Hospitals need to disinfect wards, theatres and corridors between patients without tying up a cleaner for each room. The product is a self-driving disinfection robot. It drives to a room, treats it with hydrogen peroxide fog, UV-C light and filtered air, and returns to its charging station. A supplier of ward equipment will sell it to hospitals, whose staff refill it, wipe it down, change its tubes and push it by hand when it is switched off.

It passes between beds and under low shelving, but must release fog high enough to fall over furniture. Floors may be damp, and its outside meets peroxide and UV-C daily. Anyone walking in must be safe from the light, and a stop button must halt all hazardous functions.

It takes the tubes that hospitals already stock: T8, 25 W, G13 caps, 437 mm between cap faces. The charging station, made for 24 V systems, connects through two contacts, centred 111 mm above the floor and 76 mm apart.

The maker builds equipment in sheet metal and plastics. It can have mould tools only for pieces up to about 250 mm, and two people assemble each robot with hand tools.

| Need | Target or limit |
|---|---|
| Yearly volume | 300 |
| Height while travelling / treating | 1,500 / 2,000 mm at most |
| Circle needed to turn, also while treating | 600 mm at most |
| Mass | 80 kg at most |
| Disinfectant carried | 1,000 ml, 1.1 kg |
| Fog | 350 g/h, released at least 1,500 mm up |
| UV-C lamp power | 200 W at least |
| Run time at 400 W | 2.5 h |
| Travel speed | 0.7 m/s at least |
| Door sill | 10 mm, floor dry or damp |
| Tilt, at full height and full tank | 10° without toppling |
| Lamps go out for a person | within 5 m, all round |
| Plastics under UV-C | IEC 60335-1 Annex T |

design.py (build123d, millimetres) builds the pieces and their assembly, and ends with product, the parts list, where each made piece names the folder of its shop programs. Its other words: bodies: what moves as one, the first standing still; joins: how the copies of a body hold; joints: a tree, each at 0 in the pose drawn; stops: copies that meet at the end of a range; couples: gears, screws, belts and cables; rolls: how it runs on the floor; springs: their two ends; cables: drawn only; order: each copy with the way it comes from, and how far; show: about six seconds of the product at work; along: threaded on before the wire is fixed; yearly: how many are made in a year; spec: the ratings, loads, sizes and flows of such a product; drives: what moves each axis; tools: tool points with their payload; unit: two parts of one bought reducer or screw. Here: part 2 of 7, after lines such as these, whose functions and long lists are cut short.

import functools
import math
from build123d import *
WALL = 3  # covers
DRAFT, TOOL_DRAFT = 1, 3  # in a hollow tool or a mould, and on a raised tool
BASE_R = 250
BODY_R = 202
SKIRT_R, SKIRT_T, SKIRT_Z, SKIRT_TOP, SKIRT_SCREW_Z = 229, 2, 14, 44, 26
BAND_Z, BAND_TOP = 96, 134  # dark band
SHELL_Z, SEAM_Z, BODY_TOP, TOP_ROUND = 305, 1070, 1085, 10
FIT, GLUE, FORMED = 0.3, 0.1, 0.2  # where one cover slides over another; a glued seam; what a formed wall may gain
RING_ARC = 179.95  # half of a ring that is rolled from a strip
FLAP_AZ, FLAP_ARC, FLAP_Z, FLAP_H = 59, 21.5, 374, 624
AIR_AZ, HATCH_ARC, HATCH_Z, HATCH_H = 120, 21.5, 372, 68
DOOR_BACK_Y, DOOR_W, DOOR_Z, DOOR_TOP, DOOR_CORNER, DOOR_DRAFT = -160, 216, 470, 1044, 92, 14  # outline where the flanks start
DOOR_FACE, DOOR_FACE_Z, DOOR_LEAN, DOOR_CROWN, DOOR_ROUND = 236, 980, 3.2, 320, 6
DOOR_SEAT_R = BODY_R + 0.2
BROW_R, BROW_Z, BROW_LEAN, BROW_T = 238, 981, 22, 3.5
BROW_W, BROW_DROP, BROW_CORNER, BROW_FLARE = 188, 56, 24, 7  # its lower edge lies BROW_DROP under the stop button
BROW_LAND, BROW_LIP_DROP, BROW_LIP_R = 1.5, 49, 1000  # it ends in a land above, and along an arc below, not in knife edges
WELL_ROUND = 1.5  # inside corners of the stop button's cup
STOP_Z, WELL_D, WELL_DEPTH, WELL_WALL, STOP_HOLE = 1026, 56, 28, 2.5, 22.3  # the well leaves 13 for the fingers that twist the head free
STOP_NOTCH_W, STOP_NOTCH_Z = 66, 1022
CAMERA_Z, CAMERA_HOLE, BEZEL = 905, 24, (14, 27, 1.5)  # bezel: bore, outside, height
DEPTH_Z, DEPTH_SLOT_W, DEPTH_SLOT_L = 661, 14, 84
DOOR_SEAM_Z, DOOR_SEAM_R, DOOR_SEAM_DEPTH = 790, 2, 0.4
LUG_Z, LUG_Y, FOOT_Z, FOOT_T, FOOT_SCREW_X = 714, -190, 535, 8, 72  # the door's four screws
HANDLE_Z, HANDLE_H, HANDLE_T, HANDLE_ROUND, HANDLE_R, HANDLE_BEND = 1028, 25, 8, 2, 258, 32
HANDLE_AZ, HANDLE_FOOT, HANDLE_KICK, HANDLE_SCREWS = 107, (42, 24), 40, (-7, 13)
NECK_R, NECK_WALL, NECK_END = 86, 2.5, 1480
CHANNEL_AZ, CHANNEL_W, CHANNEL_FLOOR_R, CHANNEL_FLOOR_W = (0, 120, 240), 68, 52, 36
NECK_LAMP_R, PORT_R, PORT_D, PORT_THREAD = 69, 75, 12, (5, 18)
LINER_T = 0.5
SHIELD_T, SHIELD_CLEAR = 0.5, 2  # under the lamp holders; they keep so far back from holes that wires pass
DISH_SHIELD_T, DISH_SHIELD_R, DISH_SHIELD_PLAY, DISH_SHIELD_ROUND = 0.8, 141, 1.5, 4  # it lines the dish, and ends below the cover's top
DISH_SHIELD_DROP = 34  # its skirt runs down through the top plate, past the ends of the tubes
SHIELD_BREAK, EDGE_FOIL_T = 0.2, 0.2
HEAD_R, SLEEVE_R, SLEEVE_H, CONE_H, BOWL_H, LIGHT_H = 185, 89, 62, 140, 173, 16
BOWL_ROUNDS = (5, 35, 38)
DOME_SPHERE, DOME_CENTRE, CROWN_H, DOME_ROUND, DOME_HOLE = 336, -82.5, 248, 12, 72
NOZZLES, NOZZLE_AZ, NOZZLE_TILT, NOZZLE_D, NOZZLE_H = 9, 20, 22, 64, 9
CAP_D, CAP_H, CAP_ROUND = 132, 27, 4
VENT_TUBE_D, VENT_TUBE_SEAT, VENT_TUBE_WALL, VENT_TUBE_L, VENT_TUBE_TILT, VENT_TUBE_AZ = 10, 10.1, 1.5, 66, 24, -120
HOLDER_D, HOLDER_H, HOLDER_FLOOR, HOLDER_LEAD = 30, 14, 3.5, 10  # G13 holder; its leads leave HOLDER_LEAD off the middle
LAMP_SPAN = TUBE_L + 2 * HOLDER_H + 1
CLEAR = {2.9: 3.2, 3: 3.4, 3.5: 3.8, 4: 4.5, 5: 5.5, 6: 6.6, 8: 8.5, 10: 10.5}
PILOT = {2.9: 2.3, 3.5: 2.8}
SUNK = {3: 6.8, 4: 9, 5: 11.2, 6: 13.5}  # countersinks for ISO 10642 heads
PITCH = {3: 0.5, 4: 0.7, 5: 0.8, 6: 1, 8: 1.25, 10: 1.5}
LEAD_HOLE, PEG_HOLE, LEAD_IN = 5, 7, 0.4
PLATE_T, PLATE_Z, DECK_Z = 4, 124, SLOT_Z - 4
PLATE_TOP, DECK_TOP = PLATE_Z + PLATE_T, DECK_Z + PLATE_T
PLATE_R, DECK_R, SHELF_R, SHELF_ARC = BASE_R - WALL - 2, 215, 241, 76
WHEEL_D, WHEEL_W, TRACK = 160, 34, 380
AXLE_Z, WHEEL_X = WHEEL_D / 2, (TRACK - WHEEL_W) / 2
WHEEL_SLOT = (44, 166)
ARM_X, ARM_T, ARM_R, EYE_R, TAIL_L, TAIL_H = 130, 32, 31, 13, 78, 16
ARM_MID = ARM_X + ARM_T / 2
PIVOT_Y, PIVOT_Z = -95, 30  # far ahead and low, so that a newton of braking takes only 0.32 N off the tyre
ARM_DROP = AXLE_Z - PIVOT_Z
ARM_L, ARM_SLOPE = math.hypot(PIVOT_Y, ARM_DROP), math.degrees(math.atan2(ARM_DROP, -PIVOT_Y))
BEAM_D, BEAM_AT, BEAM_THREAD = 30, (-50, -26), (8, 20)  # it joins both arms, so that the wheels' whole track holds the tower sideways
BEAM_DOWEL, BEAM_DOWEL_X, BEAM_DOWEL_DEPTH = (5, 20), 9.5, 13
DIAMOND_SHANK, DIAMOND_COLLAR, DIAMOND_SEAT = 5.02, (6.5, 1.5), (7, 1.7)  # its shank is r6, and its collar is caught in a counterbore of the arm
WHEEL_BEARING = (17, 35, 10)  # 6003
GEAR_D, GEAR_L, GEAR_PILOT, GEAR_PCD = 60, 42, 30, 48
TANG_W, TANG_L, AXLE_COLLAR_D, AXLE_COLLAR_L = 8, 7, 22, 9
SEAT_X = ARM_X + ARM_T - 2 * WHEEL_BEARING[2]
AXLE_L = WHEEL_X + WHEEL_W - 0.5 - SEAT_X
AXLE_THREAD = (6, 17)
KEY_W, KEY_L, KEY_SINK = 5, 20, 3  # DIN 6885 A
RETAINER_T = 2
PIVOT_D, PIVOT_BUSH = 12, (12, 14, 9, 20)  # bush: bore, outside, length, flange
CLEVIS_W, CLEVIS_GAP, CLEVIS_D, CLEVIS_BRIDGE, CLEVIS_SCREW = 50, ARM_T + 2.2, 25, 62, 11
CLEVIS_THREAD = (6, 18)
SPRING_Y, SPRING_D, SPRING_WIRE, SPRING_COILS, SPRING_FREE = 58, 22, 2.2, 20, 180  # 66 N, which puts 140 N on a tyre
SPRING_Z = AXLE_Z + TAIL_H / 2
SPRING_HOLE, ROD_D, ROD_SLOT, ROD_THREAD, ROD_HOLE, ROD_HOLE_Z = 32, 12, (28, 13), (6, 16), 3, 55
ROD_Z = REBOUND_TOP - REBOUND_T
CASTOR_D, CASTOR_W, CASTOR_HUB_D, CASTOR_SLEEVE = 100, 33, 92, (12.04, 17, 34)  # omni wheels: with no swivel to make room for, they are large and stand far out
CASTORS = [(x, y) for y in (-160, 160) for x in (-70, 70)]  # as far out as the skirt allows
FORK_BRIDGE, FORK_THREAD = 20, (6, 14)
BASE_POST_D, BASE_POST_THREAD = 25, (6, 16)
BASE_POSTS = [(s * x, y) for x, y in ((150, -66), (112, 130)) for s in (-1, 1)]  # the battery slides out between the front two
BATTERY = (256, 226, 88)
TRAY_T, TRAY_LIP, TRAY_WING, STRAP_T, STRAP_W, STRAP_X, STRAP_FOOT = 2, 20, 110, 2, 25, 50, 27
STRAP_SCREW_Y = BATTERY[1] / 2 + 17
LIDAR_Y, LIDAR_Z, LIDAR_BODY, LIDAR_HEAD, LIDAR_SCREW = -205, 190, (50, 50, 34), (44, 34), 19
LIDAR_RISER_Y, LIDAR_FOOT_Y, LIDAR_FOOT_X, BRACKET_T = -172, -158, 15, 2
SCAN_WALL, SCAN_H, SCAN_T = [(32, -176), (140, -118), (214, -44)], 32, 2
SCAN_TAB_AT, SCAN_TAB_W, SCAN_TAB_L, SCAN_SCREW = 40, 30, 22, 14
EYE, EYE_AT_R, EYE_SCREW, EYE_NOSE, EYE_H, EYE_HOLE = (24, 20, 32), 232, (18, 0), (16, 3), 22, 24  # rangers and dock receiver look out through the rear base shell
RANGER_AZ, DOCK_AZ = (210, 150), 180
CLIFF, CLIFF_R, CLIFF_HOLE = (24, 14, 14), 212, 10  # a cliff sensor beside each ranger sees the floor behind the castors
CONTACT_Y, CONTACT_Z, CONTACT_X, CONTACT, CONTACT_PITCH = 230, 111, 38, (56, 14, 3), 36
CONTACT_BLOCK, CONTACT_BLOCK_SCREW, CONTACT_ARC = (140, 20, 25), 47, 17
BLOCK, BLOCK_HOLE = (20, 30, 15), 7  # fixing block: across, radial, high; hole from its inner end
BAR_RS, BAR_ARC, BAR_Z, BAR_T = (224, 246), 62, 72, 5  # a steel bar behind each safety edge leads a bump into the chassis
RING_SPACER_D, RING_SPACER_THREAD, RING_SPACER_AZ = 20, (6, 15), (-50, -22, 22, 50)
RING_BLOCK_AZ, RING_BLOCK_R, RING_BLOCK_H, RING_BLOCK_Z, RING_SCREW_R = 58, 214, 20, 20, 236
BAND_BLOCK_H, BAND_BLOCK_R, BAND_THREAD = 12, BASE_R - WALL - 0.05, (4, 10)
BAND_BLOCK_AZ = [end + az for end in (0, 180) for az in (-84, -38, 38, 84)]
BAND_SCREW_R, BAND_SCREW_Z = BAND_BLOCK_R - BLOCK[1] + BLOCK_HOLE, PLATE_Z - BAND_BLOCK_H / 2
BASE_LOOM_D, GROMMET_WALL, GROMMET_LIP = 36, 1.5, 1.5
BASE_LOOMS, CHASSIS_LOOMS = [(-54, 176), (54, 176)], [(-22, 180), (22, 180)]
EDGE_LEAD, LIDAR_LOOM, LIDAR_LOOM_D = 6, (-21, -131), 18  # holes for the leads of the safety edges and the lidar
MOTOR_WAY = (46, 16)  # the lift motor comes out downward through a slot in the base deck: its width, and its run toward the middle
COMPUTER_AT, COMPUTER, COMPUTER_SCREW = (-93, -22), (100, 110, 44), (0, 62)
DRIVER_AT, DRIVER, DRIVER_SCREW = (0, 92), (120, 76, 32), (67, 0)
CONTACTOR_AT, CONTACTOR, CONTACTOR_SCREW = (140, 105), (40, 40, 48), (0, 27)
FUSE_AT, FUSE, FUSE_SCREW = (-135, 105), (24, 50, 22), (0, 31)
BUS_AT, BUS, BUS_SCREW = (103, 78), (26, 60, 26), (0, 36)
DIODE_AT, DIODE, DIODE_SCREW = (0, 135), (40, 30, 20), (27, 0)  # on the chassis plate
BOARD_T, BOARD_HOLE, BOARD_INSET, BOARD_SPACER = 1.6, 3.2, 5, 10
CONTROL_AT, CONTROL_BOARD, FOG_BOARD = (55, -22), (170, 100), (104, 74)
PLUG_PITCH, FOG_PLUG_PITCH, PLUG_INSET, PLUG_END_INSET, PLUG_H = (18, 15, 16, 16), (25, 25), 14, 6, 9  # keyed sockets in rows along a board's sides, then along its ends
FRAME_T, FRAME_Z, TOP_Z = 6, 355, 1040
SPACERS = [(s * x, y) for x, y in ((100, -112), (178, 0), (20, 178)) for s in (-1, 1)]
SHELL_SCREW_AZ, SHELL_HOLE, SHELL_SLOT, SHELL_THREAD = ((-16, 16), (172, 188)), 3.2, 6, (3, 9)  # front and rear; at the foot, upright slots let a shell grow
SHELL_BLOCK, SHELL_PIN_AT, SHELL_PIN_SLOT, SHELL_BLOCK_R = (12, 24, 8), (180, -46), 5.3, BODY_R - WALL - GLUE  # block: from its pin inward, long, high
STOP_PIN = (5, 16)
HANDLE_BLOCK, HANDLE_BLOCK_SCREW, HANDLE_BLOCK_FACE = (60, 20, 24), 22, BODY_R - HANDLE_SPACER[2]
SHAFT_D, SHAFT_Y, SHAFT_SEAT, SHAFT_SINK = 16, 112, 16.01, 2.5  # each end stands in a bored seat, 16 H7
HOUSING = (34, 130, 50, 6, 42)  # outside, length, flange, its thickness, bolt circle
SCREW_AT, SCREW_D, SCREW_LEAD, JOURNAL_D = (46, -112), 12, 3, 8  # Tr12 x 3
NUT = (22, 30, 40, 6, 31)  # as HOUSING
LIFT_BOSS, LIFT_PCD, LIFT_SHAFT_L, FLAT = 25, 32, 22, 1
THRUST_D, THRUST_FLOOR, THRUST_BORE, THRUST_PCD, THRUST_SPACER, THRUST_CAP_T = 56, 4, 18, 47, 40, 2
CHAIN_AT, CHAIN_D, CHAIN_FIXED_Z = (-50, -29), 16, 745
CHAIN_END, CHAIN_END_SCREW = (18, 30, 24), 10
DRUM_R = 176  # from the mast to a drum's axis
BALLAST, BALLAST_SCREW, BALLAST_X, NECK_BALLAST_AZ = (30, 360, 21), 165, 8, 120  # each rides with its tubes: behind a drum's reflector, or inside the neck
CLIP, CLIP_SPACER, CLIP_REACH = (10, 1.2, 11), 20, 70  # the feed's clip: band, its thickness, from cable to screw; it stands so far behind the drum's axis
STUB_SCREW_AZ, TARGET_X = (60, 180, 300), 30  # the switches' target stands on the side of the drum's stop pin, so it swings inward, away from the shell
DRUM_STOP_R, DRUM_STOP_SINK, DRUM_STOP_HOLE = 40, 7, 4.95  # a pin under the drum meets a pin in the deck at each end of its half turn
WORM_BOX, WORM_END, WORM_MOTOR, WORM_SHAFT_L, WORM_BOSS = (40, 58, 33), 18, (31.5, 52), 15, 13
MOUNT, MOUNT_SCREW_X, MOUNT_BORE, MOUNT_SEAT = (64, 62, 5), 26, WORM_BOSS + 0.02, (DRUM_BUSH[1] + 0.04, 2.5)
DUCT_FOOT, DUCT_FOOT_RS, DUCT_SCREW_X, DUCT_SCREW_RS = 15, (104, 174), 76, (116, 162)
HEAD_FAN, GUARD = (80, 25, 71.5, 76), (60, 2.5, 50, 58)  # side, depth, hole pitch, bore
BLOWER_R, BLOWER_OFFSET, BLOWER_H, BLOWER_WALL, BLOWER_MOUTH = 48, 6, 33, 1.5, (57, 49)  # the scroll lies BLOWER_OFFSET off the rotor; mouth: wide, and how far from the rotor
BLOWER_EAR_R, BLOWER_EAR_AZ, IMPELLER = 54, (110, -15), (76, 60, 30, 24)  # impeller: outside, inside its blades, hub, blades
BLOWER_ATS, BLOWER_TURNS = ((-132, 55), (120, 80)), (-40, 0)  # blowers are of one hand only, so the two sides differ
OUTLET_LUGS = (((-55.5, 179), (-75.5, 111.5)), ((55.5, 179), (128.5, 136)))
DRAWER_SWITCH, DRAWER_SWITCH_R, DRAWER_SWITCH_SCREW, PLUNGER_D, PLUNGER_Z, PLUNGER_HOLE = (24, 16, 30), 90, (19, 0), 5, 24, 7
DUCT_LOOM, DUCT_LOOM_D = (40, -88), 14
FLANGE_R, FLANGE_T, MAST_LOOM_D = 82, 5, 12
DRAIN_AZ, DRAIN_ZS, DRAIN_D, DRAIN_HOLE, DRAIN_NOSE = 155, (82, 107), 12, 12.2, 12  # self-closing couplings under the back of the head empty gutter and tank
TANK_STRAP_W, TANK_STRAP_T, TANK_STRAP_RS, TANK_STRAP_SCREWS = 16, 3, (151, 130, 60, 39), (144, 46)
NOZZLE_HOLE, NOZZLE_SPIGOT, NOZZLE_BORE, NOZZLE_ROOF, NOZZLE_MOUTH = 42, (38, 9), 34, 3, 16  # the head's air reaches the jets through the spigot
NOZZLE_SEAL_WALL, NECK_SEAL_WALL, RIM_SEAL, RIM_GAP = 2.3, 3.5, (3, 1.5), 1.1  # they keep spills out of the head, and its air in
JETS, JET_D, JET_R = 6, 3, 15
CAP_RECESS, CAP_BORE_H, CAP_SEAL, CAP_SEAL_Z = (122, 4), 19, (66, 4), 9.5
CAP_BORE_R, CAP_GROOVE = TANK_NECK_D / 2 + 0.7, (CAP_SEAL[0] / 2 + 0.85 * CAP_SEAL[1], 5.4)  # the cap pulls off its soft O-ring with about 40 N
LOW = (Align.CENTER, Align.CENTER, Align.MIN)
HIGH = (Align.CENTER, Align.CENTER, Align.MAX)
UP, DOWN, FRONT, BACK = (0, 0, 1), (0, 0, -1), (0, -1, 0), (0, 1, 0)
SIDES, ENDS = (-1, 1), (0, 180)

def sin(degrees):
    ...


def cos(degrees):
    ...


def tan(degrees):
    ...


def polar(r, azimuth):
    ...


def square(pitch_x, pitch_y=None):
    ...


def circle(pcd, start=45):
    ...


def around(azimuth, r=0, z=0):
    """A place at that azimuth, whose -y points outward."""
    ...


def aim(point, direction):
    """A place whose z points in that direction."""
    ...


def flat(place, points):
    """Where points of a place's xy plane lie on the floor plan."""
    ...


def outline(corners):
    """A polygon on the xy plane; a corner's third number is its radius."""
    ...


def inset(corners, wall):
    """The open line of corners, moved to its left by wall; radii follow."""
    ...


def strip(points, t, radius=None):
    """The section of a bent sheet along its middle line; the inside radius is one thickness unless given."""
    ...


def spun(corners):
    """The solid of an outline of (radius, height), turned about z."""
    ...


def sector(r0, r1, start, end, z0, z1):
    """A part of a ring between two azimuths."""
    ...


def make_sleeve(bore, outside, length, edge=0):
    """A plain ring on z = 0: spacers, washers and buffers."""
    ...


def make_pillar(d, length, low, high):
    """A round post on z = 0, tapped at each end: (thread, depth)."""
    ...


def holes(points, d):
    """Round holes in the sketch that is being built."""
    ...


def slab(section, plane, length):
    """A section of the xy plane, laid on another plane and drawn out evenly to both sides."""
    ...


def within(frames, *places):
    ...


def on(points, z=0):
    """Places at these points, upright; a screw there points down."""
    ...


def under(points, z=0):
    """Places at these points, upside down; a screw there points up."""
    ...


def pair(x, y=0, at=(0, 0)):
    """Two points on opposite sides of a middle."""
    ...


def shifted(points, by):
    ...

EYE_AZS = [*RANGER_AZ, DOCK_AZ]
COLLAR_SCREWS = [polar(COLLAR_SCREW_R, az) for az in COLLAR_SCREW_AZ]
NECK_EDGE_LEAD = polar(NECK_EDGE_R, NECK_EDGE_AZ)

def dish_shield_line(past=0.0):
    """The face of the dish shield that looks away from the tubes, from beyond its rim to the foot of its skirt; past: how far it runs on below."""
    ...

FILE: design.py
def make_dish_shield():
    """The collar clamps it on the top cover, z = 0. Its skirt shuts the light out of the body."""
    line = dish_shield_line()
    with BuildPart() as shield:
        add(spun(line + inset(line, -DISH_SHIELD_T)[::-1]))
        Cylinder(DISH_SHIELD_R, 3 * DISH_SHIELD_DROP, mode=Mode.INTERSECT)
        with Locations(*COLLAR_SCREWS):
            Hole(CLEAR[4] / 2)
        with Locations(NECK_EDGE_LEAD):
            Hole(LEAD_HOLE / 2)
    return shield.part


def door_depth(z):
    """How far the middle of the door's face stands from the mast's axis."""
    return DOOR_FACE - (DOOR_FACE_Z - z) * tan(DOOR_LEAN)


def brow_radius(z, wall=0.0):
    return BROW_R - (z - BROW_Z) * tan(BROW_LEAN) - wall / cos(BROW_LEAN)


def pod(wall, under_brow, radius):
    """What stands out in front, from the door's foot: drafted flanks, a crowned and leaning face, a cone on top, and rounded edges."""
    low, high = -20, BODY_TOP + 60 - DOOR_Z
    margin = wall / cos(DOOR_DRAFT)
    half = DOOR_W / 2 - margin
    with BuildPart() as body:
        plan = outline([(-half, margin, DOOR_CORNER - margin), (half, margin, DOOR_CORNER - margin), (half, high + 40), (-half, high + 40)])
        extrude(Plane.XZ.offset(-DOOR_BACK_Y) * plan, amount=90, taper=DOOR_DRAFT)
        with Locations(Pos(0, -DOOR_FACE, DOOR_FACE_Z - DOOR_Z) * Rot(DOOR_LEAN, 0, 0) * Pos(0, DOOR_CROWN, 0)):
            Cylinder(DOOR_CROWN - wall, 1400, rotation=(0, 0, 90), mode=Mode.INTERSECT)
        cone = [(brow_radius(DOOR_Z + z, under_brow + wall), z) for z in (low, high)]
        add(spun([(0, low), *cone, (0, high)]).rotate(Axis.Z, 90), mode=Mode.INTERSECT)
        sharp = [e for e in body.edges() if e.center().Y < DOOR_BACK_Y - 1 and e.bounding_box().size.Y < 0.7 * e.length + 1 or e.center().Z > BROW_Z - DOOR_Z and e.center().Y < DOOR_BACK_Y - 1 and e.bounding_box().size.Z > 20]
        fillet(sharp, radius - wall)
    return body.part


def crown(z):
    """A place on the axis of the door's crowned face, square behind the middle of that face at a height."""
    return Pos(0, -door_depth(z), z - DOOR_Z) * Rot(DOOR_LEAN, 0, 0) * Pos(0, DOOR_CROWN, 0)


FLANK_X = DOOR_W / 2 + (LUG_Y - DOOR_BACK_Y) * tan(DOOR_DRAFT)
FOOT_TURN = math.degrees(math.asin(FOOT_SCREW_X / DOOR_CROWN))
DOOR_SCREWS = [  # on the door's outside, in its coordinates
    *[aim((s * FLANK_X, LUG_Y, LUG_Z - DOOR_Z), (s * cos(DOOR_DRAFT), -sin(DOOR_DRAFT), 0)) for s in SIDES],
    *[crown(FOOT_Z) * around(s * FOOT_TURN, DOOR_CROWN) * Rot(90, 0, 0) for s in SIDES]]
BEZEL_SEAT = crown(CAMERA_Z) * around(0, DOOR_CROWN) * Rot(90, 0, 0)
DOOR_SEAM_PATH_R = DOOR_CROWN + DOOR_SEAM_R - DOOR_SEAM_DEPTH


def make_door():
    with BuildPart() as door:
        add(pod(0, BROW_T, DOOR_ROUND))
        add(pod(WALL, BROW_T, DOOR_ROUND), mode=Mode.SUBTRACT)
        split(bisect_by=Plane.XY.offset(DOOR_TOP - DOOR_Z), keep=Keep.BOTTOM)
        Cylinder(DOOR_SEAT_R, 1400, rotation=(0, 0, 90), mode=Mode.SUBTRACT)
        with BuildSketch(Plane.XZ):
            with Locations((0, DEPTH_Z - DOOR_Z)):
                SlotOverall(DEPTH_SLOT_L, DEPTH_SLOT_W, rotation=90)
            SlotCenterPoint((0, DOOR_TOP - DOOR_Z), (0, STOP_NOTCH_Z - DOOR_Z), STOP_NOTCH_W)
        extrude(amount=BASE_R, mode=Mode.SUBTRACT)
        with Locations(BEZEL_SEAT):
            Hole(CAMERA_HOLE / 2, 2 * WALL)
        with Locations(*DOOR_SCREWS):
            Hole(CLEAR[2.9] / 2, 2 * WALL)
        with Locations(crown(DOOR_SEAM_Z)):
            Torus(DOOR_SEAM_PATH_R, DOOR_SEAM_R, mode=Mode.SUBTRACT)
    return door.part


def make_camera_bezel():
    bore, r, spigot, height = BEZEL[0] / 2, BEZEL[1] / 2, CAMERA_HOLE / 2 - GLUE, BEZEL[2]
    with BuildPart() as bezel:
        add(spun([(bore, -WALL), (spigot - 0.5, -WALL), (spigot, 0.5 - WALL), (spigot, 0), (r, 0), (r, height - 1), (r - 1, height), (bore + 1, height), (bore, height - 1)]))
    return bezel.part


WELL = Pos(0, -brow_radius(STOP_Z), STOP_Z - DOOR_Z) * Rot(90 - BROW_LEAN, 0, 0) * Pos(0, 0, -WELL_DEPTH)  # the stop button's seat


def over_door():
    """The room outside the door's cone and the body, in which the brow lies."""
    low, high = BROW_Z - 100 - DOOR_Z, BODY_TOP + 60 - DOOR_Z
    under = [(brow_radius(DOOR_Z + z, BROW_T - FORMED), z) for z in (low, high)]
    with BuildPart() as room:
        add(spun([*under, (2 * BASE_R, high), (2 * BASE_R, low)]).rotate(Axis.Z, 90))
        Cylinder(DOOR_SEAT_R, 1400, rotation=(0, 0, 90), mode=Mode.SUBTRACT)
    return room.part


def well(wall=0.0):
    """The room round the stop button or, with wall, its cup from outside."""
    r, floor, top = WELL_D / 2 + wall, -WALL if wall else 0, WELL_DEPTH + (-2.5 if wall else 5)
    return WELL * spun([(0, floor), (r - (WELL_DEPTH - floor) * tan(DRAFT), floor, WELL_ROUND + wall), (r + (top - WELL_DEPTH) * tan(DRAFT), top), (0, top)])


def make_brow():
    low, high = BROW_W / 2, BROW_W / 2 + 3 * BROW_DROP * tan(BROW_FLARE)
    top = BROW_Z + (BROW_R - DOOR_SEAT_R - BROW_LAND) / tan(BROW_LEAN)
    with BuildPart() as brow:
        add(pod(0, 0, BROW_T - 1))
        add(over_door(), mode=Mode.INTERSECT)
        with BuildSketch(Plane(WELL).offset(-2 * WALL)):
            add(outline([(-low, -BROW_DROP, BROW_CORNER), (low, -BROW_DROP, BROW_CORNER), (high, 2 * BROW_DROP), (-high, 2 * BROW_DROP)]))
            with Locations((0, -BROW_LIP_DROP - BROW_LIP_R)):
                Circle(BROW_LIP_R, mode=Mode.SUBTRACT)
        extrude(amount=2 * WELL_DEPTH, taper=DRAFT, mode=Mode.INTERSECT)
        split(bisect_by=Plane.XY.offset(top - DOOR_Z), keep=Keep.BOTTOM)
        add(well(WELL_WALL))
        fillet(brow.edges(Select.NEW), WELL_ROUND)
        add(well(), mode=Mode.SUBTRACT)
        with Locations(WELL):
            Hole(STOP_HOLE / 2, 2 * WALL)
    return brow.part


LUG_PILOT = Pos(0, 0, DOOR_Z - LUG_Z) * DOOR_SCREWS[1] * Pos(0, 0, -WALL)


def make_door_lug():
    """Glued on the front shell behind a flank."""
    inner = FLANK_X - WALL / cos(DOOR_DRAFT)
    with BuildPart() as lug:
        extrude(outline([(inner - 20, LUG_Y - 8), (inner - 8 * tan(DOOR_DRAFT), LUG_Y - 8, 2), (inner + 20 * tan(DOOR_DRAFT), LUG_Y + 20), (inner - 20, LUG_Y + 20)]), amount=10, both=True)
        Cylinder(BODY_R + 0.05, 40, mode=Mode.SUBTRACT)
        with Locations(LUG_PILOT):
            Hole(PILOT[2.9] / 2)
    return lug.part


def make_door_foot():
    """Glued on the front shell behind the door's two lower screws."""
    with BuildPart() as foot:
        with BuildSketch(Plane.XY.offset(FOOT_Z - DOOR_Z)):
            with Locations((0, DOOR_CROWN - door_depth(FOOT_Z - FOOT_T / 2))):
                Circle(DOOR_CROWN - WALL - 0.02)
            with Locations((0, -BODY_R)):
                Rectangle(2 * FOOT_SCREW_X + 8, 60, mode=Mode.INTERSECT)
            Circle(BODY_R + 0.05, mode=Mode.SUBTRACT)
        extrude(amount=FOOT_T / 2, both=True)
        with Locations(*DOOR_SCREWS[2:]):
            Hole(PILOT[2.9] / 2)
    return foot.part


def handle_path():
    """Half the handle, from its end: the foot, a bend outward, a straight, a bend back, and the angle of the bow to the middle."""
    kick = Vector(BODY_R + HANDLE_T / 2 + HANDLE_BEND, HANDLE_FOOT[1])  # centre of the first bend: radial, along the foot
    way, left = Vector(sin(HANDLE_KICK), cos(HANDLE_KICK)), Vector(-cos(HANDLE_KICK), sin(HANDLE_KICK))
    start = kick + left * 2 * HANDLE_BEND
    straight = -start.dot(way) + math.sqrt(start.dot(way) ** 2 - start.length ** 2 + (HANDLE_R - HANDLE_BEND) ** 2)
    centre = start + way * straight
    turn = math.degrees(math.atan2(centre.Y, centre.X))
    return sum(HANDLE_FOOT), straight, HANDLE_KICK + turn, 180 - HANDLE_AZ - turn


HANDLE_PLACES = [around(s * HANDLE_AZ) for s in SIDES]
HANDLE_HOLES = [place * aim((s * t, -BODY_R - HANDLE_T, 0), FRONT) for s, place in zip(SIDES, HANDLE_PLACES) for t in HANDLE_SCREWS]


def make_handle():
    foot, straight, back, bow = handle_path()
    end = HANDLE_PLACES[1] * Pos(-HANDLE_FOOT[0], -BODY_R - HANDLE_T / 2)
    along = Vector(1, 0, 0).rotate(Axis.Z, HANDLE_AZ)
    with BuildPart() as handle:
        with BuildLine() as path:
            run = Line(end.position, end.position + along * foot)
            run = JernArc(run @ 1, run % 1, HANDLE_BEND, -HANDLE_KICK)
            run = Line(run @ 1, run @ 1 + run % 1 * straight)
            run = JernArc(run @ 1, run % 1, HANDLE_BEND, back)
            JernArc(run @ 1, run % 1, HANDLE_R, bow)
        with BuildSketch(Plane(origin=end.position, x_dir=UP, z_dir=along)):
            RectangleRounded(HANDLE_H, HANDLE_T, HANDLE_ROUND)
        sweep(path=path.line)
        mirror(about=Plane.YZ)
        with Locations(*HANDLE_HOLES):
            Hole(CLEAR[5] / 2, 2 * HANDLE_T)
    return handle.part


CONE_R = HEAD_R - (BOWL_H - CONE_H) * tan(TOOL_DRAFT)
CONE_SLOPE = math.degrees(math.atan2(CONE_H - SLEEVE_H, CONE_R - SLEEVE_R))


def cone_radius(z, wall=0.0):
    """Of the bowl's cone at a height above the neck: outside or, with wall, so far inside."""
    return SLEEVE_R + (z - SLEEVE_H) / tan(CONE_SLOPE) - wall / sin(CONE_SLOPE)


DRAINS = [around(DRAIN_AZ, cone_radius(z), z) * Rot(180 - CONE_SLOPE, 0, 0) for z in DRAIN_ZS]  # of gutter and tank; z points out of the bowl


def bowl_body(wall=0.0, past=0.0):
    """The head bowl's outside or, with wall, the room in it; past: how far it runs on over the rim."""
    side = inset([(0, 0), (NECK_R, 0, BOWL_ROUNDS[0]), (SLEEVE_R, SLEEVE_H, BOWL_ROUNDS[1]),
                  (CONE_R, CONE_H, BOWL_ROUNDS[2]), (HEAD_R + past * tan(TOOL_DRAFT), BOWL_H + past)], wall)
    return spun([*side, (0, side[-1][1])])


PORTS = [polar(PORT_R, az + 60) for az in CHANNEL_AZ]
NECK_LAMPS = [polar(NECK_LAMP_R, az) for az in CHANNEL_AZ]
NECK_LEADS = [polar(NECK_LAMP_R - HOLDER_LEAD, az) for az in CHANNEL_AZ]


def make_head_bowl():
    with BuildPart() as bowl:
        add(bowl_body(0, 5))
        add(bowl_body(WALL, 10), mode=Mode.SUBTRACT)
        split(bisect_by=Plane.XY.offset(BOWL_H), keep=Keep.BOTTOM)
        with BuildSketch():
            for points, d in (([(0, 0)], HEAD_FAN[3]), (PORTS + square(HEAD_FAN[2]), CLEAR[5]), (NECK_LAMPS, CLEAR[3]), (NECK_LEADS, PEG_HOLE), ([CHAIN_AT], MAST_LOOM_D)):
                with Locations(*points):
                    Circle(d / 2)
        extrude(amount=2 * WALL, mode=Mode.SUBTRACT)
        with Locations(*DRAINS):
            Hole(DRAIN_HOLE / 2, 2 * WALL)
    return bowl.part


def make_bowl_shield():
    """Roofs the lamp channels. It is clamped between the neck and the bowl's floor, and the holders' pegs locate it."""
    with BuildSketch() as opening:  # it follows the neck's hollow, so no thin edge stands near the loom
        Circle(PORT_R - PORT_D / 2)
        for az in CHANNEL_AZ:
            add(outline(channel(-NECK_WALL)).rotate(Axis.Z, az), mode=Mode.SUBTRACT)
    with BuildPart() as shield:
        with BuildSketch():
            Circle(FLANGE_R)
            add(opening.sketch, mode=Mode.SUBTRACT)
            holes(PORTS, CLEAR[5])
            holes(NECK_LAMPS, CLEAR[3])
            holes(NECK_LEADS, PEG_HOLE)
        extrude(amount=SHIELD_T)
        chamfer(shield.faces().sort_by(Axis.Z)[0].outer_wire().edges(), SHIELD_BREAK)  # a hand that changes a tube meets the rim
    return shield.part


LIGHT_RING_H = LIGHT_H - GLUE - RIM_GAP


def make_light_ring():
    with BuildPart() as ring:
        add(sector(HEAD_R - WALL, HEAD_R, -RING_ARC, RING_ARC, 0, LIGHT_RING_H))
    return ring.part


DOME_Z = BOWL_H + LIGHT_H
NOZZLE_AZS = [NOZZLE_AZ + k * 360 / NOZZLES for k in range(NOZZLES)]
NOZZLE_RIM = math.sqrt(DOME_SPHERE ** 2 - NOZZLE_HOLE ** 2 / 4) + FORMED / 2  # from the dome's centre to the rim of a nozzle's hole


def rays(azimuths, reach, z):
    """Places that lean like the nozzles, so far from the dome's centre; z is the height of the neck's top."""
    return [Pos(0, 0, z + DOME_CENTRE) * Rot(0, 0, az) * Rot(NOZZLE_TILT, 0, 0) * Pos(0, 0, reach) for az in azimuths]


NOZZLE_SEATS = rays(NOZZLE_AZS, DOME_SPHERE, -DOME_Z)
DOME_SCREWS = [polar(TANK_STRAP_SCREWS[1], az) for az in CHANNEL_AZ]


def dome_body(wall=0.0, past=0.0):
    """The dome's outside or, with wall, the room under it; past: how far it runs on below the rim."""
    with BuildPart() as body:
        with BuildSketch(Plane.XZ) as section:
            with Locations((0, DOME_CENTRE - DOME_Z)):
                Circle(DOME_SPHERE - wall)
            crown = CROWN_H - DOME_Z - wall
            Polygon((0, -past), (HEAD_R - wall + past * tan(DRAFT), -past), (HEAD_R - wall - crown * tan(DRAFT), crown), (0, crown), align=None, mode=Mode.INTERSECT)
            fillet(section.vertices().filter_by(lambda v: v.X > HEAD_R / 2 and v.Y > 0), DOME_ROUND - wall)
        revolve(axis=Axis.Z)
    return body.part


def make_head_dome():
    with BuildPart() as dome:
        add(dome_body(0, 5))
        add(dome_body(WALL, 10), mode=Mode.SUBTRACT)
        split(bisect_by=Plane.XY)
        Hole(DOME_HOLE / 2)
        with Locations(*DOME_SCREWS):
            Hole(CLEAR[3] / 2)
        with Locations(*NOZZLE_SEATS):
            Hole(NOZZLE_HOLE / 2, 3 * WALL)
    return dome.part


NOZZLE_JETS = [polar(JET_R, (k + 0.5) * 360 / JETS) for k in range(JETS)]


def make_nozzle():
    """A hollow cap. z = 0 lies on its seal in the dome, and its roof on the atomiser's rubber ring."""
    spigot, length = NOZZLE_SPIGOT[0] / 2, NOZZLE_SPIGOT[1]
    with BuildPart() as nozzle:
        add(spun([(0, -length), (spigot - 1, -length), (spigot, 2 - length), (spigot, 0), (NOZZLE_D / 2, 0), (NOZZLE_D / 2, NOZZLE_H, 4), (0, NOZZLE_H)]))
        with Locations(*under([(0, 0)], -length)):
            CounterBoreHole(NOZZLE_MOUTH / 2, NOZZLE_BORE / 2, length + NOZZLE_H - NOZZLE_ROOF)
        with Locations(*NOZZLE_JETS):
            Hole(JET_D / 2)
    return nozzle.part


VENT_TUBE = Pos(0, 0, CAP_H) * Rot(0, 0, VENT_TUBE_AZ) * Rot(VENT_TUBE_TILT, 0, 0) * Pos(0, 0, -8)


def make_filler_cap():
    bore = CAP_BORE_R
    with BuildPart() as cap:
        add(spun([(CAP_RECESS[0] / 2, 0), (CAP_D / 2, 0), (CAP_D / 2, CAP_H, CAP_ROUND), (0, CAP_H), (0, CAP_BORE_H), (bore, CAP_BORE_H),
                  (bore, CAP_RECESS[1] + 1), (bore + 1, CAP_RECESS[1]), (CAP_RECESS[0] / 2, CAP_RECESS[1])]))
        with Locations((0, 0, CAP_SEAL_Z)):  # O-ring groove
            Cylinder(*CAP_GROOVE, mode=Mode.SUBTRACT)
        with Locations(VENT_TUBE):
            Hole(VENT_TUBE_SEAT / 2, CAP_H)
    return cap.part


def make_vent_tube():
    return make_sleeve(VENT_TUBE_D - 2 * VENT_TUBE_WALL, VENT_TUBE_D, VENT_TUBE_L)


CHANNEL_LIP_R = math.sqrt(NECK_R ** 2 - (CHANNEL_W / 2) ** 2)


def channel(wall=0.0, past=1.5):
    """The line round the front lamp channel, moved into the channel by wall; past: its sides' length, as a part of the way to the lips."""
    x, y = CHANNEL_FLOOR_W / 2 + past * (CHANNEL_W - CHANNEL_FLOOR_W) / 2, CHANNEL_FLOOR_R + past * (CHANNEL_LIP_R - CHANNEL_FLOOR_R)
    return inset([(x, -y), (CHANNEL_FLOOR_W / 2, -CHANNEL_FLOOR_R, 4), (-CHANNEL_FLOOR_W / 2, -CHANNEL_FLOOR_R, 4), (-x, -y)], wall)


def neck_section():
    with BuildSketch() as room:
        Circle(NECK_R - NECK_WALL)
        for az in CHANNEL_AZ:
            add(outline(channel(-NECK_WALL)).rotate(Axis.Z, az), mode=Mode.SUBTRACT)
            with Locations(around(az + 60, PORT_R + PORT_D)):
                SlotCenterToCenter(2 * PORT_D, PORT_D, rotation=90, mode=Mode.SUBTRACT)
        fillet([v for v in room.vertices() if abs(Vector(v).length - NECK_R + NECK_WALL) < 0.01 and abs(v.Y) > 0.01], 1.5)
    with BuildSketch() as section:
        Circle(NECK_R)
        for az in CHANNEL_AZ:
            add(outline(channel()).rotate(Axis.Z, az), mode=Mode.SUBTRACT)
        fillet([v for v in section.vertices() if abs(Vector(v).length - NECK_R) < 0.01 and abs(v.Y) > 0.01], 2)
        add(room.sketch, mode=Mode.SUBTRACT)
        holes(PORTS, PORT_THREAD[0] - PITCH[PORT_THREAD[0]])
    return section.face()


NECK_BALLAST_HOLES = [around(NECK_BALLAST_AZ, CHANNEL_FLOOR_R, LAMP_SPAN / 2 + s * BALLAST_SCREW) * Rot(90, 0, 0) for s in SIDES]
LINER_HOLES = [aim((0, -CHANNEL_FLOOR_R - 0.05 - LINER_T, (LAMP_SPAN - 1) / 2 + s * BALLAST_SCREW), FRONT) for s in SIDES]

def make_neck():
    with BuildPart() as neck:
        extrude(neck_section(), amount=LAMP_SPAN, dir=UP)
        with Locations(*[(*p, z) for p in PORTS for z in (0, LAMP_SPAN)]):
            Hole(PORT_THREAD[0] / 2, PORT_THREAD[1])
        with Locations(*NECK_BALLAST_HOLES):  # behind a tube
            Hole(CLEAR[3] / 2, 2 * NECK_WALL)
    return neck.part


def make_neck_reflector():
    with BuildPart() as reflector:
        extrude(outline(channel(0.05, 0.9) + channel(0.05 + LINER_T, 0.9)[::-1]), amount=LAMP_SPAN - 1)
        with Locations(*LINER_HOLES):  # behind the tube
            Hole(CLEAR[3] / 2)
    return reflector.part


# ================================================================ base
CLEVIS_SCREWS = [p for s in SIDES for p in pair(CLEVIS_SCREW, 0, (s * ARM_MID, PIVOT_Y))]
SPRINGS = pair(ARM_MID, 0, (0, SPRING_Y))
STRAP_SCREWS = square(2 * STRAP_X, 2 * STRAP_SCREW_Y)
LIDAR_FOOT_SCREWS = pair(LIDAR_FOOT_X, 0, (0, LIDAR_FOOT_Y))
LIDAR_SCREWS = shifted(square(2 * LIDAR_SCREW), (0, LIDAR_Y))
CLIFFS = [around(az, CLIFF_R) for az in RANGER_AZ]
CLIFF_HOLES = [polar(CLIFF_R, az) for az in RANGER_AZ]
REAR_SENSOR_SCREWS = [p for place in [around(az, EYE_AT_R) for az in EYE_AZS] + CLIFFS for p in flat(place, pair(*EYE_SCREW))]
CONTACT_BLOCK_SCREWS = pair(CONTACT_BLOCK_SCREW, 0, (0, CONTACT_Y - CONTACT_BLOCK[1] / 2))
FORK_SCREWS = [p for at in CASTORS for p in pair(CLEVIS_SCREW, 0, at)]
BAND_BLOCK_SCREWS = [polar(BAND_SCREW_R, az) for az in BAND_BLOCK_AZ]
BAR_SPACERS = [polar(sum(BAR_RS) / 2, az) for az in RING_SPACER_AZ]
BAR_SCREWS = [polar(RING_SCREW_R, s * RING_BLOCK_AZ) for s in SIDES]
RING_SPACERS = [p for end in ENDS for p in flat(around(end), BAR_SPACERS)]
DIODE_SCREWS = pair(*DIODE_SCREW, DIODE_AT)
UNIT_SCREWS = [p for at, screw in ((COMPUTER_AT, COMPUTER_SCREW), (DRIVER_AT, DRIVER_SCREW), (CONTACTOR_AT, CONTACTOR_SCREW), (FUSE_AT, FUSE_SCREW), (BUS_AT, BUS_SCREW))
               for p in pair(*screw, at)]
SCAN_TURN = math.degrees(math.atan2(SCAN_WALL[1][1] - SCAN_WALL[0][1], SCAN_WALL[1][0] - SCAN_WALL[0][0]))
SCAN_TABS = [Pos(s * SCAN_WALL[0][0], SCAN_WALL[0][1]) * Rot(0, 0, s * SCAN_TURN) * Pos(s * SCAN_TAB_AT, 0) for s in SIDES]
SCAN_SCREWS = [p for tab in SCAN_TABS for p in flat(tab, [(0, SCAN_SCREW)])]


def board_holes(size):
    """At the corners; a long board has two more in the middle."""
    return square(size[0] - 2 * BOARD_INSET, size[1] - 2 * BOARD_INSET) + (pair(0, size[1] / 2 - BOARD_INSET) if size[0] > 150 else [])


def plug_places(size, rows, pitches):
    """Where each socket stands on its board."""
    lines = [*on(pair(0, size[1] / 2 - PLUG_INSET)), *within(on(pair(size[0] / 2 - PLUG_END_INSET)), Rot(0, 0, 90))]
    return {name: flat(line, [((k - (len(row) - 1) / 2) * pitch, 0)])[0] for line, row, pitch in zip(lines, rows, pitches) for k, name in enumerate(row)}


CONTROL_SCREWS = shifted(board_holes(CONTROL_BOARD), CONTROL_AT)


def make_chassis_plate():
    with BuildPart() as plate:
        with BuildSketch():
            Circle(PLATE_R)
            with Locations(*pair(TRACK / 2)):
                RectangleRounded(*WHEEL_SLOT, 8, mode=Mode.SUBTRACT)
            holes(BASE_POSTS + CLEVIS_SCREWS, CLEAR[6])
            holes(SPRINGS, SPRING_HOLE)
            holes(STRAP_SCREWS + LIDAR_FOOT_SCREWS + DIODE_SCREWS, 4)
            holes(CLIFF_HOLES, CLIFF_HOLE)
            holes(REAR_SENSOR_SCREWS, 3)
            holes(CONTACT_BLOCK_SCREWS, CLEAR[3.5])
            holes(BAND_BLOCK_SCREWS, CLEAR[4])
            holes(CHASSIS_LOOMS, BASE_LOOM_D)
        extrude(amount=PLATE_T)
        with Locations(*on(RING_SPACERS + FORK_SCREWS, PLATE_T)):
            CounterSinkHole(CLEAR[6] / 2, SUNK[6] / 2, counter_sink_angle=90)
    return plate.part


def make_base_deck():
    with BuildPart() as deck:
        with BuildSketch():
            Circle(SHELF_R)
            Polygon((0, 0), *[polar(2 * SHELF_R, az) for az in (-SHELF_ARC, 0, SHELF_ARC)], align=None, mode=Mode.INTERSECT)
            Circle(DECK_R)
            holes(BASE_POSTS + SPRINGS + SPACERS, CLEAR[6])
            SlotCenterPoint((0, -SHELF_R), (0, LIDAR_Y), LIDAR_HEAD[0] + 4, mode=Mode.SUBTRACT)  # the lidar slides out to the front, ahead of the battery
            holes(UNIT_SCREWS + SCAN_SCREWS, 4)
            holes(CONTROL_SCREWS, 3)
            holes(BASE_LOOMS, BASE_LOOM_D)
            holes([LIDAR_LOOM], LIDAR_LOOM_D)
            SlotCenterPoint((SCREW_AT[0] - MOTOR_WAY[1] / 2, SCREW_AT[1]), SCREW_AT, MOTOR_WAY[0], mode=Mode.SUBTRACT)
        extrude(amount=PLATE_T)
    return deck.part


def make_base_post():
    return make_pillar(BASE_POST_D, DECK_Z - PLATE_TOP, BASE_POST_THREAD, BASE_POST_THREAD)


def make_ring_spacer():
    return make_pillar(RING_SPACER_D, PLATE_Z - BAR_Z - BAR_T, RING_SPACER_THREAD, RING_SPACER_THREAD)


def make_bumper_bar():
    with BuildPart() as bar:
        add(sector(*BAR_RS, -BAR_ARC, BAR_ARC, 0, BAR_T))
        with Locations(*BAR_SPACERS):
            Hole(CLEAR[6] / 2)
        with Locations(*BAR_SCREWS):
            Hole(CLEAR[4] / 2)
    return bar.part


BEAM_DOWELS = pair(BEAM_DOWEL_X)


def make_swing_arm():
    """The left arm. The axle runs along z and y is up; the pivot lies toward -x and the spring's tail toward +x."""
    lean = math.degrees(math.asin((ARM_R - EYE_R) / ARM_L))
    with BuildPart() as arm:
        with BuildSketch() as side:
            Circle(ARM_R)
            Rectangle(TAIL_L, TAIL_H, align=(Align.MIN, Align.CENTER))
            fillet(side.vertices().filter_by(lambda v: 0 < v.X < ARM_R and abs(v.Y) > 1), 10)
            with Locations((PIVOT_Y, -ARM_DROP)):
                Circle(EYE_R)
            web = [(x - r * sin(lean), s * r * cos(lean)) for x, r, s in ((0, ARM_R, 1), (-ARM_L, EYE_R, 1), (-ARM_L, EYE_R, -1), (0, ARM_R, -1))]
            Polygon(*web, align=None, rotation=ARM_SLOPE)
        extrude(amount=ARM_T)
        with Locations((0, 0, ARM_T)):
            CounterBoreHole(GEAR_PILOT / 2, WHEEL_BEARING[1] / 2, 2 * WHEEL_BEARING[2])
        with Locations((PIVOT_Y, -ARM_DROP)):
            Hole(PIVOT_BUSH[1] / 2)
        with Locations(*shifted(BEAM_DOWELS, BEAM_AT)):
            Hole(BEAM_DOWEL[0] / 2)
        with Locations(shifted(BEAM_DOWELS, BEAM_AT)[1]):
            Cylinder(DIAMOND_SEAT[0] / 2, DIAMOND_SEAT[1], align=LOW, mode=Mode.SUBTRACT)
        mouths = arm.edges().filter_by(GeomType.CIRCLE).filter_by(lambda e: e.is_closed and abs(e.arc_center.Z - ARM_T / 2) > ARM_T / 2 - 0.1)
        chamfer(mouths, LEAD_IN)
        with Locations(*circle(GEAR_PCD)):
            Hole(CLEAR[5] / 2)
        with Locations(BEAM_AT):
            Hole(CLEAR[BEAM_THREAD[0]] / 2)
        with BuildSketch(Plane.XZ):
            with Locations((SPRING_Y, ARM_T / 2)):
                SlotOverall(*ROD_SLOT)
        extrude(amount=TAIL_H, both=True, mode=Mode.SUBTRACT)
    return arm.part


def make_mirrored_swing_arm():
    with BuildPart() as arm:
        add(make_swing_arm())
        mirror(about=Plane.XZ, mode=Mode.REPLACE)
    return arm.part


BEAM_DOWEL_HOLES = under(BEAM_DOWELS) + on(BEAM_DOWELS, 2 * ARM_X)


def make_cross_beam():
    with BuildPart() as beam:
        add(make_pillar(BEAM_D, 2 * ARM_X, BEAM_THREAD, BEAM_THREAD))
        with Locations(*BEAM_DOWEL_HOLES):
            Hole(BEAM_DOWEL[0] / 2, BEAM_DOWEL_DEPTH)
    return beam.part


def make_bearing_retainer():
    with BuildPart() as retainer:
        with BuildSketch():
            Circle(ARM_R - 1)
            holes([(0, 0)], GEAR_PILOT)
            holes(circle(GEAR_PCD), CLEAR[5])
        extrude(amount=RETAINER_T)
    return retainer.part


KEY_AT = WHEEL_X + WHEEL_W / 2 - SEAT_X


def make_wheel_axle():
    """z = 0 is the collar's face, on which the inner bearing stops. The bearings' seat is 17 k6; the rest lets them pass."""
    seat, r, seat_l = WHEEL_BEARING[0] / 2 + 0.005, WHEEL_BEARING[0] / 2 - 0.01, 2 * WHEEL_BEARING[2]
    with BuildPart() as axle:
        add(spun([(0, -AXLE_COLLAR_L), (AXLE_COLLAR_D / 2 - 0.5, -AXLE_COLLAR_L), (AXLE_COLLAR_D / 2, 0.5 - AXLE_COLLAR_L), (AXLE_COLLAR_D / 2, 0),
                  (seat, 0), (seat, seat_l), (r, seat_l + 1), (r, AXLE_L - 1), (r - 1, AXLE_L), (0, AXLE_L)]))
        with Locations((0, 0, AXLE_L)):
            Hole(AXLE_THREAD[0] / 2, AXLE_THREAD[1])
        with Locations((0, 0, -AXLE_COLLAR_L)):
            Box(TANG_W, 2 * AXLE_COLLAR_D, TANG_L, align=LOW, mode=Mode.SUBTRACT)
        with BuildSketch(Plane.YZ.offset(WHEEL_BEARING[0] / 2 - KEY_SINK)):  # seat for a DIN 6885 A key
            with Locations((0, KEY_AT)):
                SlotOverall(KEY_L, KEY_W, rotation=90)
        extrude(amount=KEY_W, mode=Mode.SUBTRACT)
    return axle.part


def make_wheel_spacer():
    return make_sleeve(WHEEL_BEARING[0] + 0.1, AXLE_COLLAR_D, WHEEL_X - ARM_X - ARM_T, 0.3)


PIN_LOCK = aim(((CLEVIS_W + CLEVIS_GAP) / 4, -CLEVIS_D / 2, 0), FRONT)
CLEVIS, FORK = (PLATE_Z - PIVOT_Z, CLEVIS_BRIDGE, CLEVIS_THREAD), (PLATE_Z - CASTOR_D / 2, FORK_BRIDGE, FORK_THREAD)


def clevis(height, bridge, thread):
    """Hangs under the chassis plate; its pin runs along x through the origin."""
    with BuildPart() as fork:
        with Locations((0, 0, height)):
            Box(CLEVIS_W, CLEVIS_D, height + CLEVIS_D / 2, align=HIGH)
        with Locations((0, 0, height - bridge)):
            Box(CLEVIS_GAP, 2 * CLEVIS_D, 2 * height, align=HIGH, mode=Mode.SUBTRACT)
        Cylinder(PIVOT_D / 2, 2 * CLEVIS_W, rotation=(0, 90, 0), mode=Mode.SUBTRACT)
        with Locations(*on(pair(CLEVIS_SCREW), height)):
            Hole(thread[0] / 2, thread[1])
        with Locations(PIN_LOCK):
            Hole(2, CLEVIS_D / 2)
    return fork.part


def make_clevis():
    return clevis(*CLEVIS)


def make_castor_fork():
    return clevis(*FORK)


ROD_CROSS_HOLE = aim((0, -ROD_D / 2, ROD_HOLE_Z), FRONT)


def make_spring_rod():
    with BuildPart() as rod:
        add(make_pillar(ROD_D, DECK_Z - ROD_Z, ROD_THREAD, ROD_THREAD))
        with Locations(ROD_CROSS_HOLE):  # a pin in it holds the rod against its screws
            Hole(ROD_HOLE / 2)
    return rod.part


def make_suspension_spring():
    return make_sleeve(SPRING_D - 2 * SPRING_WIRE, SPRING_D, DECK_Z - SPRING_Z)


def make_battery_tray():
    half, t = BATTERY[0] / 2 + 0.5 + TRAY_T / 2, TRAY_T
    with BuildPart() as tray:
        add(slab(strip([(-half, TRAY_LIP), (-half, t / 2), (half, t / 2), (half, TRAY_LIP)], t), Plane.XZ, TRAY_WING))
        with BuildSketch():
            Rectangle(2 * STRAP_X + STRAP_W, BATTERY[1])
            with Locations(*pair(STRAP_X)):
                Rectangle(STRAP_W, BATTERY[1] + 2 * STRAP_FOOT)
        extrude(amount=t)
        with Locations(*STRAP_SCREWS):
            Hole(CLEAR[4] / 2)
    return tray.part


def make_battery_strap():
    t = STRAP_T
    side, end, top = BATTERY[1] / 2 + 0.5 + t / 2, BATTERY[1] / 2 + STRAP_FOOT, BATTERY[2] + t / 2
    with BuildPart() as strap:
        add(slab(strip([(-end, t / 2), (-side, t / 2), (-side, top), (side, top), (side, t / 2), (end, t / 2)], t), Plane.YZ, STRAP_W))
        with Locations(*pair(0, STRAP_SCREW_Y)):
            Hole(CLEAR[4] / 2)
    return strap.part


def make_lidar_bracket():
    t = BRACKET_T
    shelf = LIDAR_Z - PLATE_TOP - t / 2
    with BuildPart() as bracket:
        add(slab(strip([(LIDAR_FOOT_Y + 10, t / 2), (LIDAR_RISER_Y, t / 2), (LIDAR_RISER_Y, shelf), (LIDAR_Y - LIDAR_BODY[1] / 2, shelf)], t), Plane.YZ, LIDAR_BODY[0]))
        with Locations(*LIDAR_FOOT_SCREWS):
            Hole(CLEAR[4] / 2)
        with Locations(*LIDAR_SCREWS):
            Hole(CLEAR[3] / 2)
    return bracket.part


def make_scan_wall():
    """The dark wall behind the lidar slot, with a foot bent in on each side."""
    t = SCAN_T
    line = [(-x, y) for x, y in SCAN_WALL[::-1]] + SCAN_WALL
    with BuildPart() as wall:
        extrude(strip(line, t), amount=SCAN_H)
        with Locations(*SCAN_TABS):
            Box(SCAN_TAB_W + 2 * t, 2 * t, 3 * t, align=LOW, mode=Mode.SUBTRACT)
            add(slab(strip([(0, 4 * t), (0, t / 2), (SCAN_TAB_L, t / 2)], t), Plane.YZ, SCAN_TAB_W))
        with Locations(*SCAN_SCREWS):
            Hole(CLEAR[4] / 2)
    return wall.part


CONTACT_SCREWS = [p for x, _ in pair(CONTACT_X) for p in pair(CONTACT_PITCH / 2, 0, (x, 0))]
CONTACT_BLOCK_PILOTS = [aim((x, PLATE_Z - CONTACT_Z, -CONTACT_BLOCK[1] / 2), BACK) for x, _ in pair(CONTACT_BLOCK_SCREW)]


def make_contact_block():
    """z points to the rear, from the face that carries the contacts; y is up."""
    top = PLATE_Z - CONTACT_Z
    with BuildPart() as block:
        with Locations((0, top - CONTACT_BLOCK[2] / 2)):
            Box(CONTACT_BLOCK[0], CONTACT_BLOCK[2], CONTACT_BLOCK[1], align=HIGH)
        with Locations(*CONTACT_SCREWS):
            Hole(1.5)
        with Locations(*pair(CONTACT_X)):
            Hole(LEAD_HOLE / 2)
        with Locations(*CONTACT_BLOCK_PILOTS):
            Hole(PILOT[3.5] / 2)
    return block.part


def make_charging_contact():
    with BuildPart() as contact:
        with BuildSketch():
            RectangleRounded(*CONTACT[:2], 2)
        extrude(amount=CONTACT[2])
        with Locations(*on(pair(CONTACT_PITCH / 2), CONTACT[2])):
            CounterSinkHole(CLEAR[3] / 2, SUNK[3] / 2, counter_sink_angle=90)
    return contact.part


def fixing_block(radius, height, hole):
    """A block that lies inside a round cover; the origin is its hole, and -y points outward."""
    with BuildPart() as block:
        with BuildSketch():
            with Locations((0, BLOCK_HOLE)):
                Rectangle(BLOCK[0], 2 * BLOCK[1], align=(Align.CENTER, Align.MAX))
            with Locations((0, radius - BLOCK[1] + BLOCK_HOLE)):
                Circle(radius, mode=Mode.INTERSECT)
            holes([(0, 0)], hole)
        extrude(amount=height)
    return block.part


RING_BLOCK_PILOTS = [aim((RING_SCREW_R, BAR_Z, 0), BACK), aim((SKIRT_R - SKIRT_T, SKIRT_SCREW_Z, 0), (1, 0, 0))]


def make_ring_block():
    """Hangs under a bumper bar, is glued in the ring and backs the skirt; x is the radius and y the height."""
    skirt, knee = SKIRT_R - SKIRT_T - 0.25, BAR_Z - RING_BLOCK_H
    ring = [(BASE_R - WALL - 0.25 - (BAND_Z - z) * tan(DRAFT), z) for z in (knee, BAR_Z)]
    with BuildPart() as block:
        extrude(outline([(RING_BLOCK_R, RING_BLOCK_Z), (skirt, RING_BLOCK_Z), (skirt, knee, 5), *ring, (RING_BLOCK_R, BAR_Z)]), amount=BLOCK[0] / 2, both=True)
        with Locations(*RING_BLOCK_PILOTS):
            Hole(PILOT[3.5] / 2)
    return block.part


BAND_BLOCK_THREAD = aim((0, BAND_SCREW_R - BAND_BLOCK_R, BAND_BLOCK_H / 2), FRONT)


def make_band_block():
    """Hangs under the chassis plate and takes a screw through the dark band."""
    with BuildPart() as block:
        add(fixing_block(BAND_BLOCK_R, BAND_BLOCK_H, 4))
        with Locations(BAND_BLOCK_THREAD):
            Hole(BAND_THREAD[0] / 2, BAND_THREAD[1])
    return block.part


def make_board(size):
    with BuildPart() as board:
        with BuildSketch():
            RectangleRounded(*size, 3)
            holes(board_holes(size), BOARD_HOLE)
        extrude(amount=BOARD_T)
    return board.part


def make_control_board():
    return make_board(CONTROL_BOARD)


def make_fog_board():
    return make_board(FOG_BOARD)


# ================================================================ frame and lift
SHAFTS = pair(0, SHAFT_Y)
DRUMS = [around(s * FLAP_AZ, DRUM_R) for s in SIDES]
DUCTS = [around(s * AIR_AZ) for s in SIDES]
DRUM_AXES = [p for drum in DRUMS for p in flat(drum, [(0, 0)])]
FLAP_SWITCHES = [p for drum in DRUMS for p in flat(drum, pair(TARGET_X))]
WORM_MIDDLE = (0, WORM_BOX[1] / 2 - WORM_END)
MOUNT_HOLES = pair(MOUNT_SCREW_X, 0, WORM_MIDDLE)
MOUNT_SCREWS = [p for drum in DRUMS for p in flat(drum, MOUNT_HOLES)]
DRUM_STOP_AZ = 90 - 2 * math.degrees(math.asin(STOP_PIN[0] / 2 / DRUM_STOP_R))
DECK_STOPS = [p for drum in DRUMS for p in flat(drum, [polar(DRUM_STOP_R, s * DRUM_STOP_AZ) for s in SIDES])]
CLIP_SCREWS = [(x - s * CLIP[2], y + CLIP_REACH) for s, (x, y) in zip(SIDES, DRUM_AXES)]
BLOWERS = [Pos(*at) * around(turn) for at, turn in zip(BLOWER_ATS, BLOWER_TURNS)]
BLOWER_EARS = shifted([polar(BLOWER_EAR_R, az) for az in BLOWER_EAR_AZ], (-BLOWER_OFFSET, 0))
AIR_FAN_SCREWS = [p for blower, lugs in zip(BLOWERS, OUTLET_LUGS) for p in (*flat(blower, BLOWER_EARS), *lugs)]
GUARDS = [Pos(*at) * duct for at, duct in zip(BLOWER_ATS, DUCTS)]
GUARD_SCREWS = [p for guard in GUARDS for p in flat(guard, square(GUARD[2]))]
DUCT_HOLES = [(s * DUCT_SCREW_X, -r) for s in SIDES for r in DUCT_SCREW_RS]
DUCT_SCREWS = [p for duct in DUCTS for p in flat(duct, DUCT_HOLES)]
DUCT_LOOMS = [p for s, duct in zip(SIDES, DUCTS) for p in flat(duct, [(s * DUCT_LOOM[0], DUCT_LOOM[1])])]
DRAWER_SWITCH_SCREWS = [p for duct in DUCTS for p in flat(duct, pair(*DRAWER_SWITCH_SCREW, (0, -DRAWER_SWITCH_R)))]
LIFT_MOTOR_SCREWS = shifted(circle(LIFT_PCD), SCREW_AT)
THRUST_SCREWS = shifted(circle(THRUST_PCD, 0), SCREW_AT)
BUSH_SCREWS = [p for at in SHAFTS for p in shifted(circle(HOUSING[4]), at)]
NUT_SCREWS = shifted(circle(NUT[4], 0), SCREW_AT)
FRONT_THREADS, REAR_THREADS = ([around(az, BODY_R - WALL, FRAME_T / 2) * Rot(90, 0, 0) for az in azimuths] for azimuths in SHELL_SCREW_AZ)  # in the plates' rims
HANDLE_BLOCK_HOLES = pair(HANDLE_BLOCK_SCREW, 0, (0, HANDLE_BLOCK[1] / 2 - HANDLE_BLOCK_FACE))
HANDLE_BLOCK_SCREWS = [p for place in HANDLE_PLACES for p in flat(place, HANDLE_BLOCK_HOLES)]
CHAIN_END_SCREWS = pair(0, CHAIN_END_SCREW, CHAIN_AT)
SHELL_PINS = pair(SHELL_PIN_AT[0], 0, (0, SHELL_PIN_AT[1]))
DECK_THREADS = THRUST_SCREWS + MOUNT_SCREWS + AIR_FAN_SCREWS + GUARD_SCREWS + DUCT_SCREWS
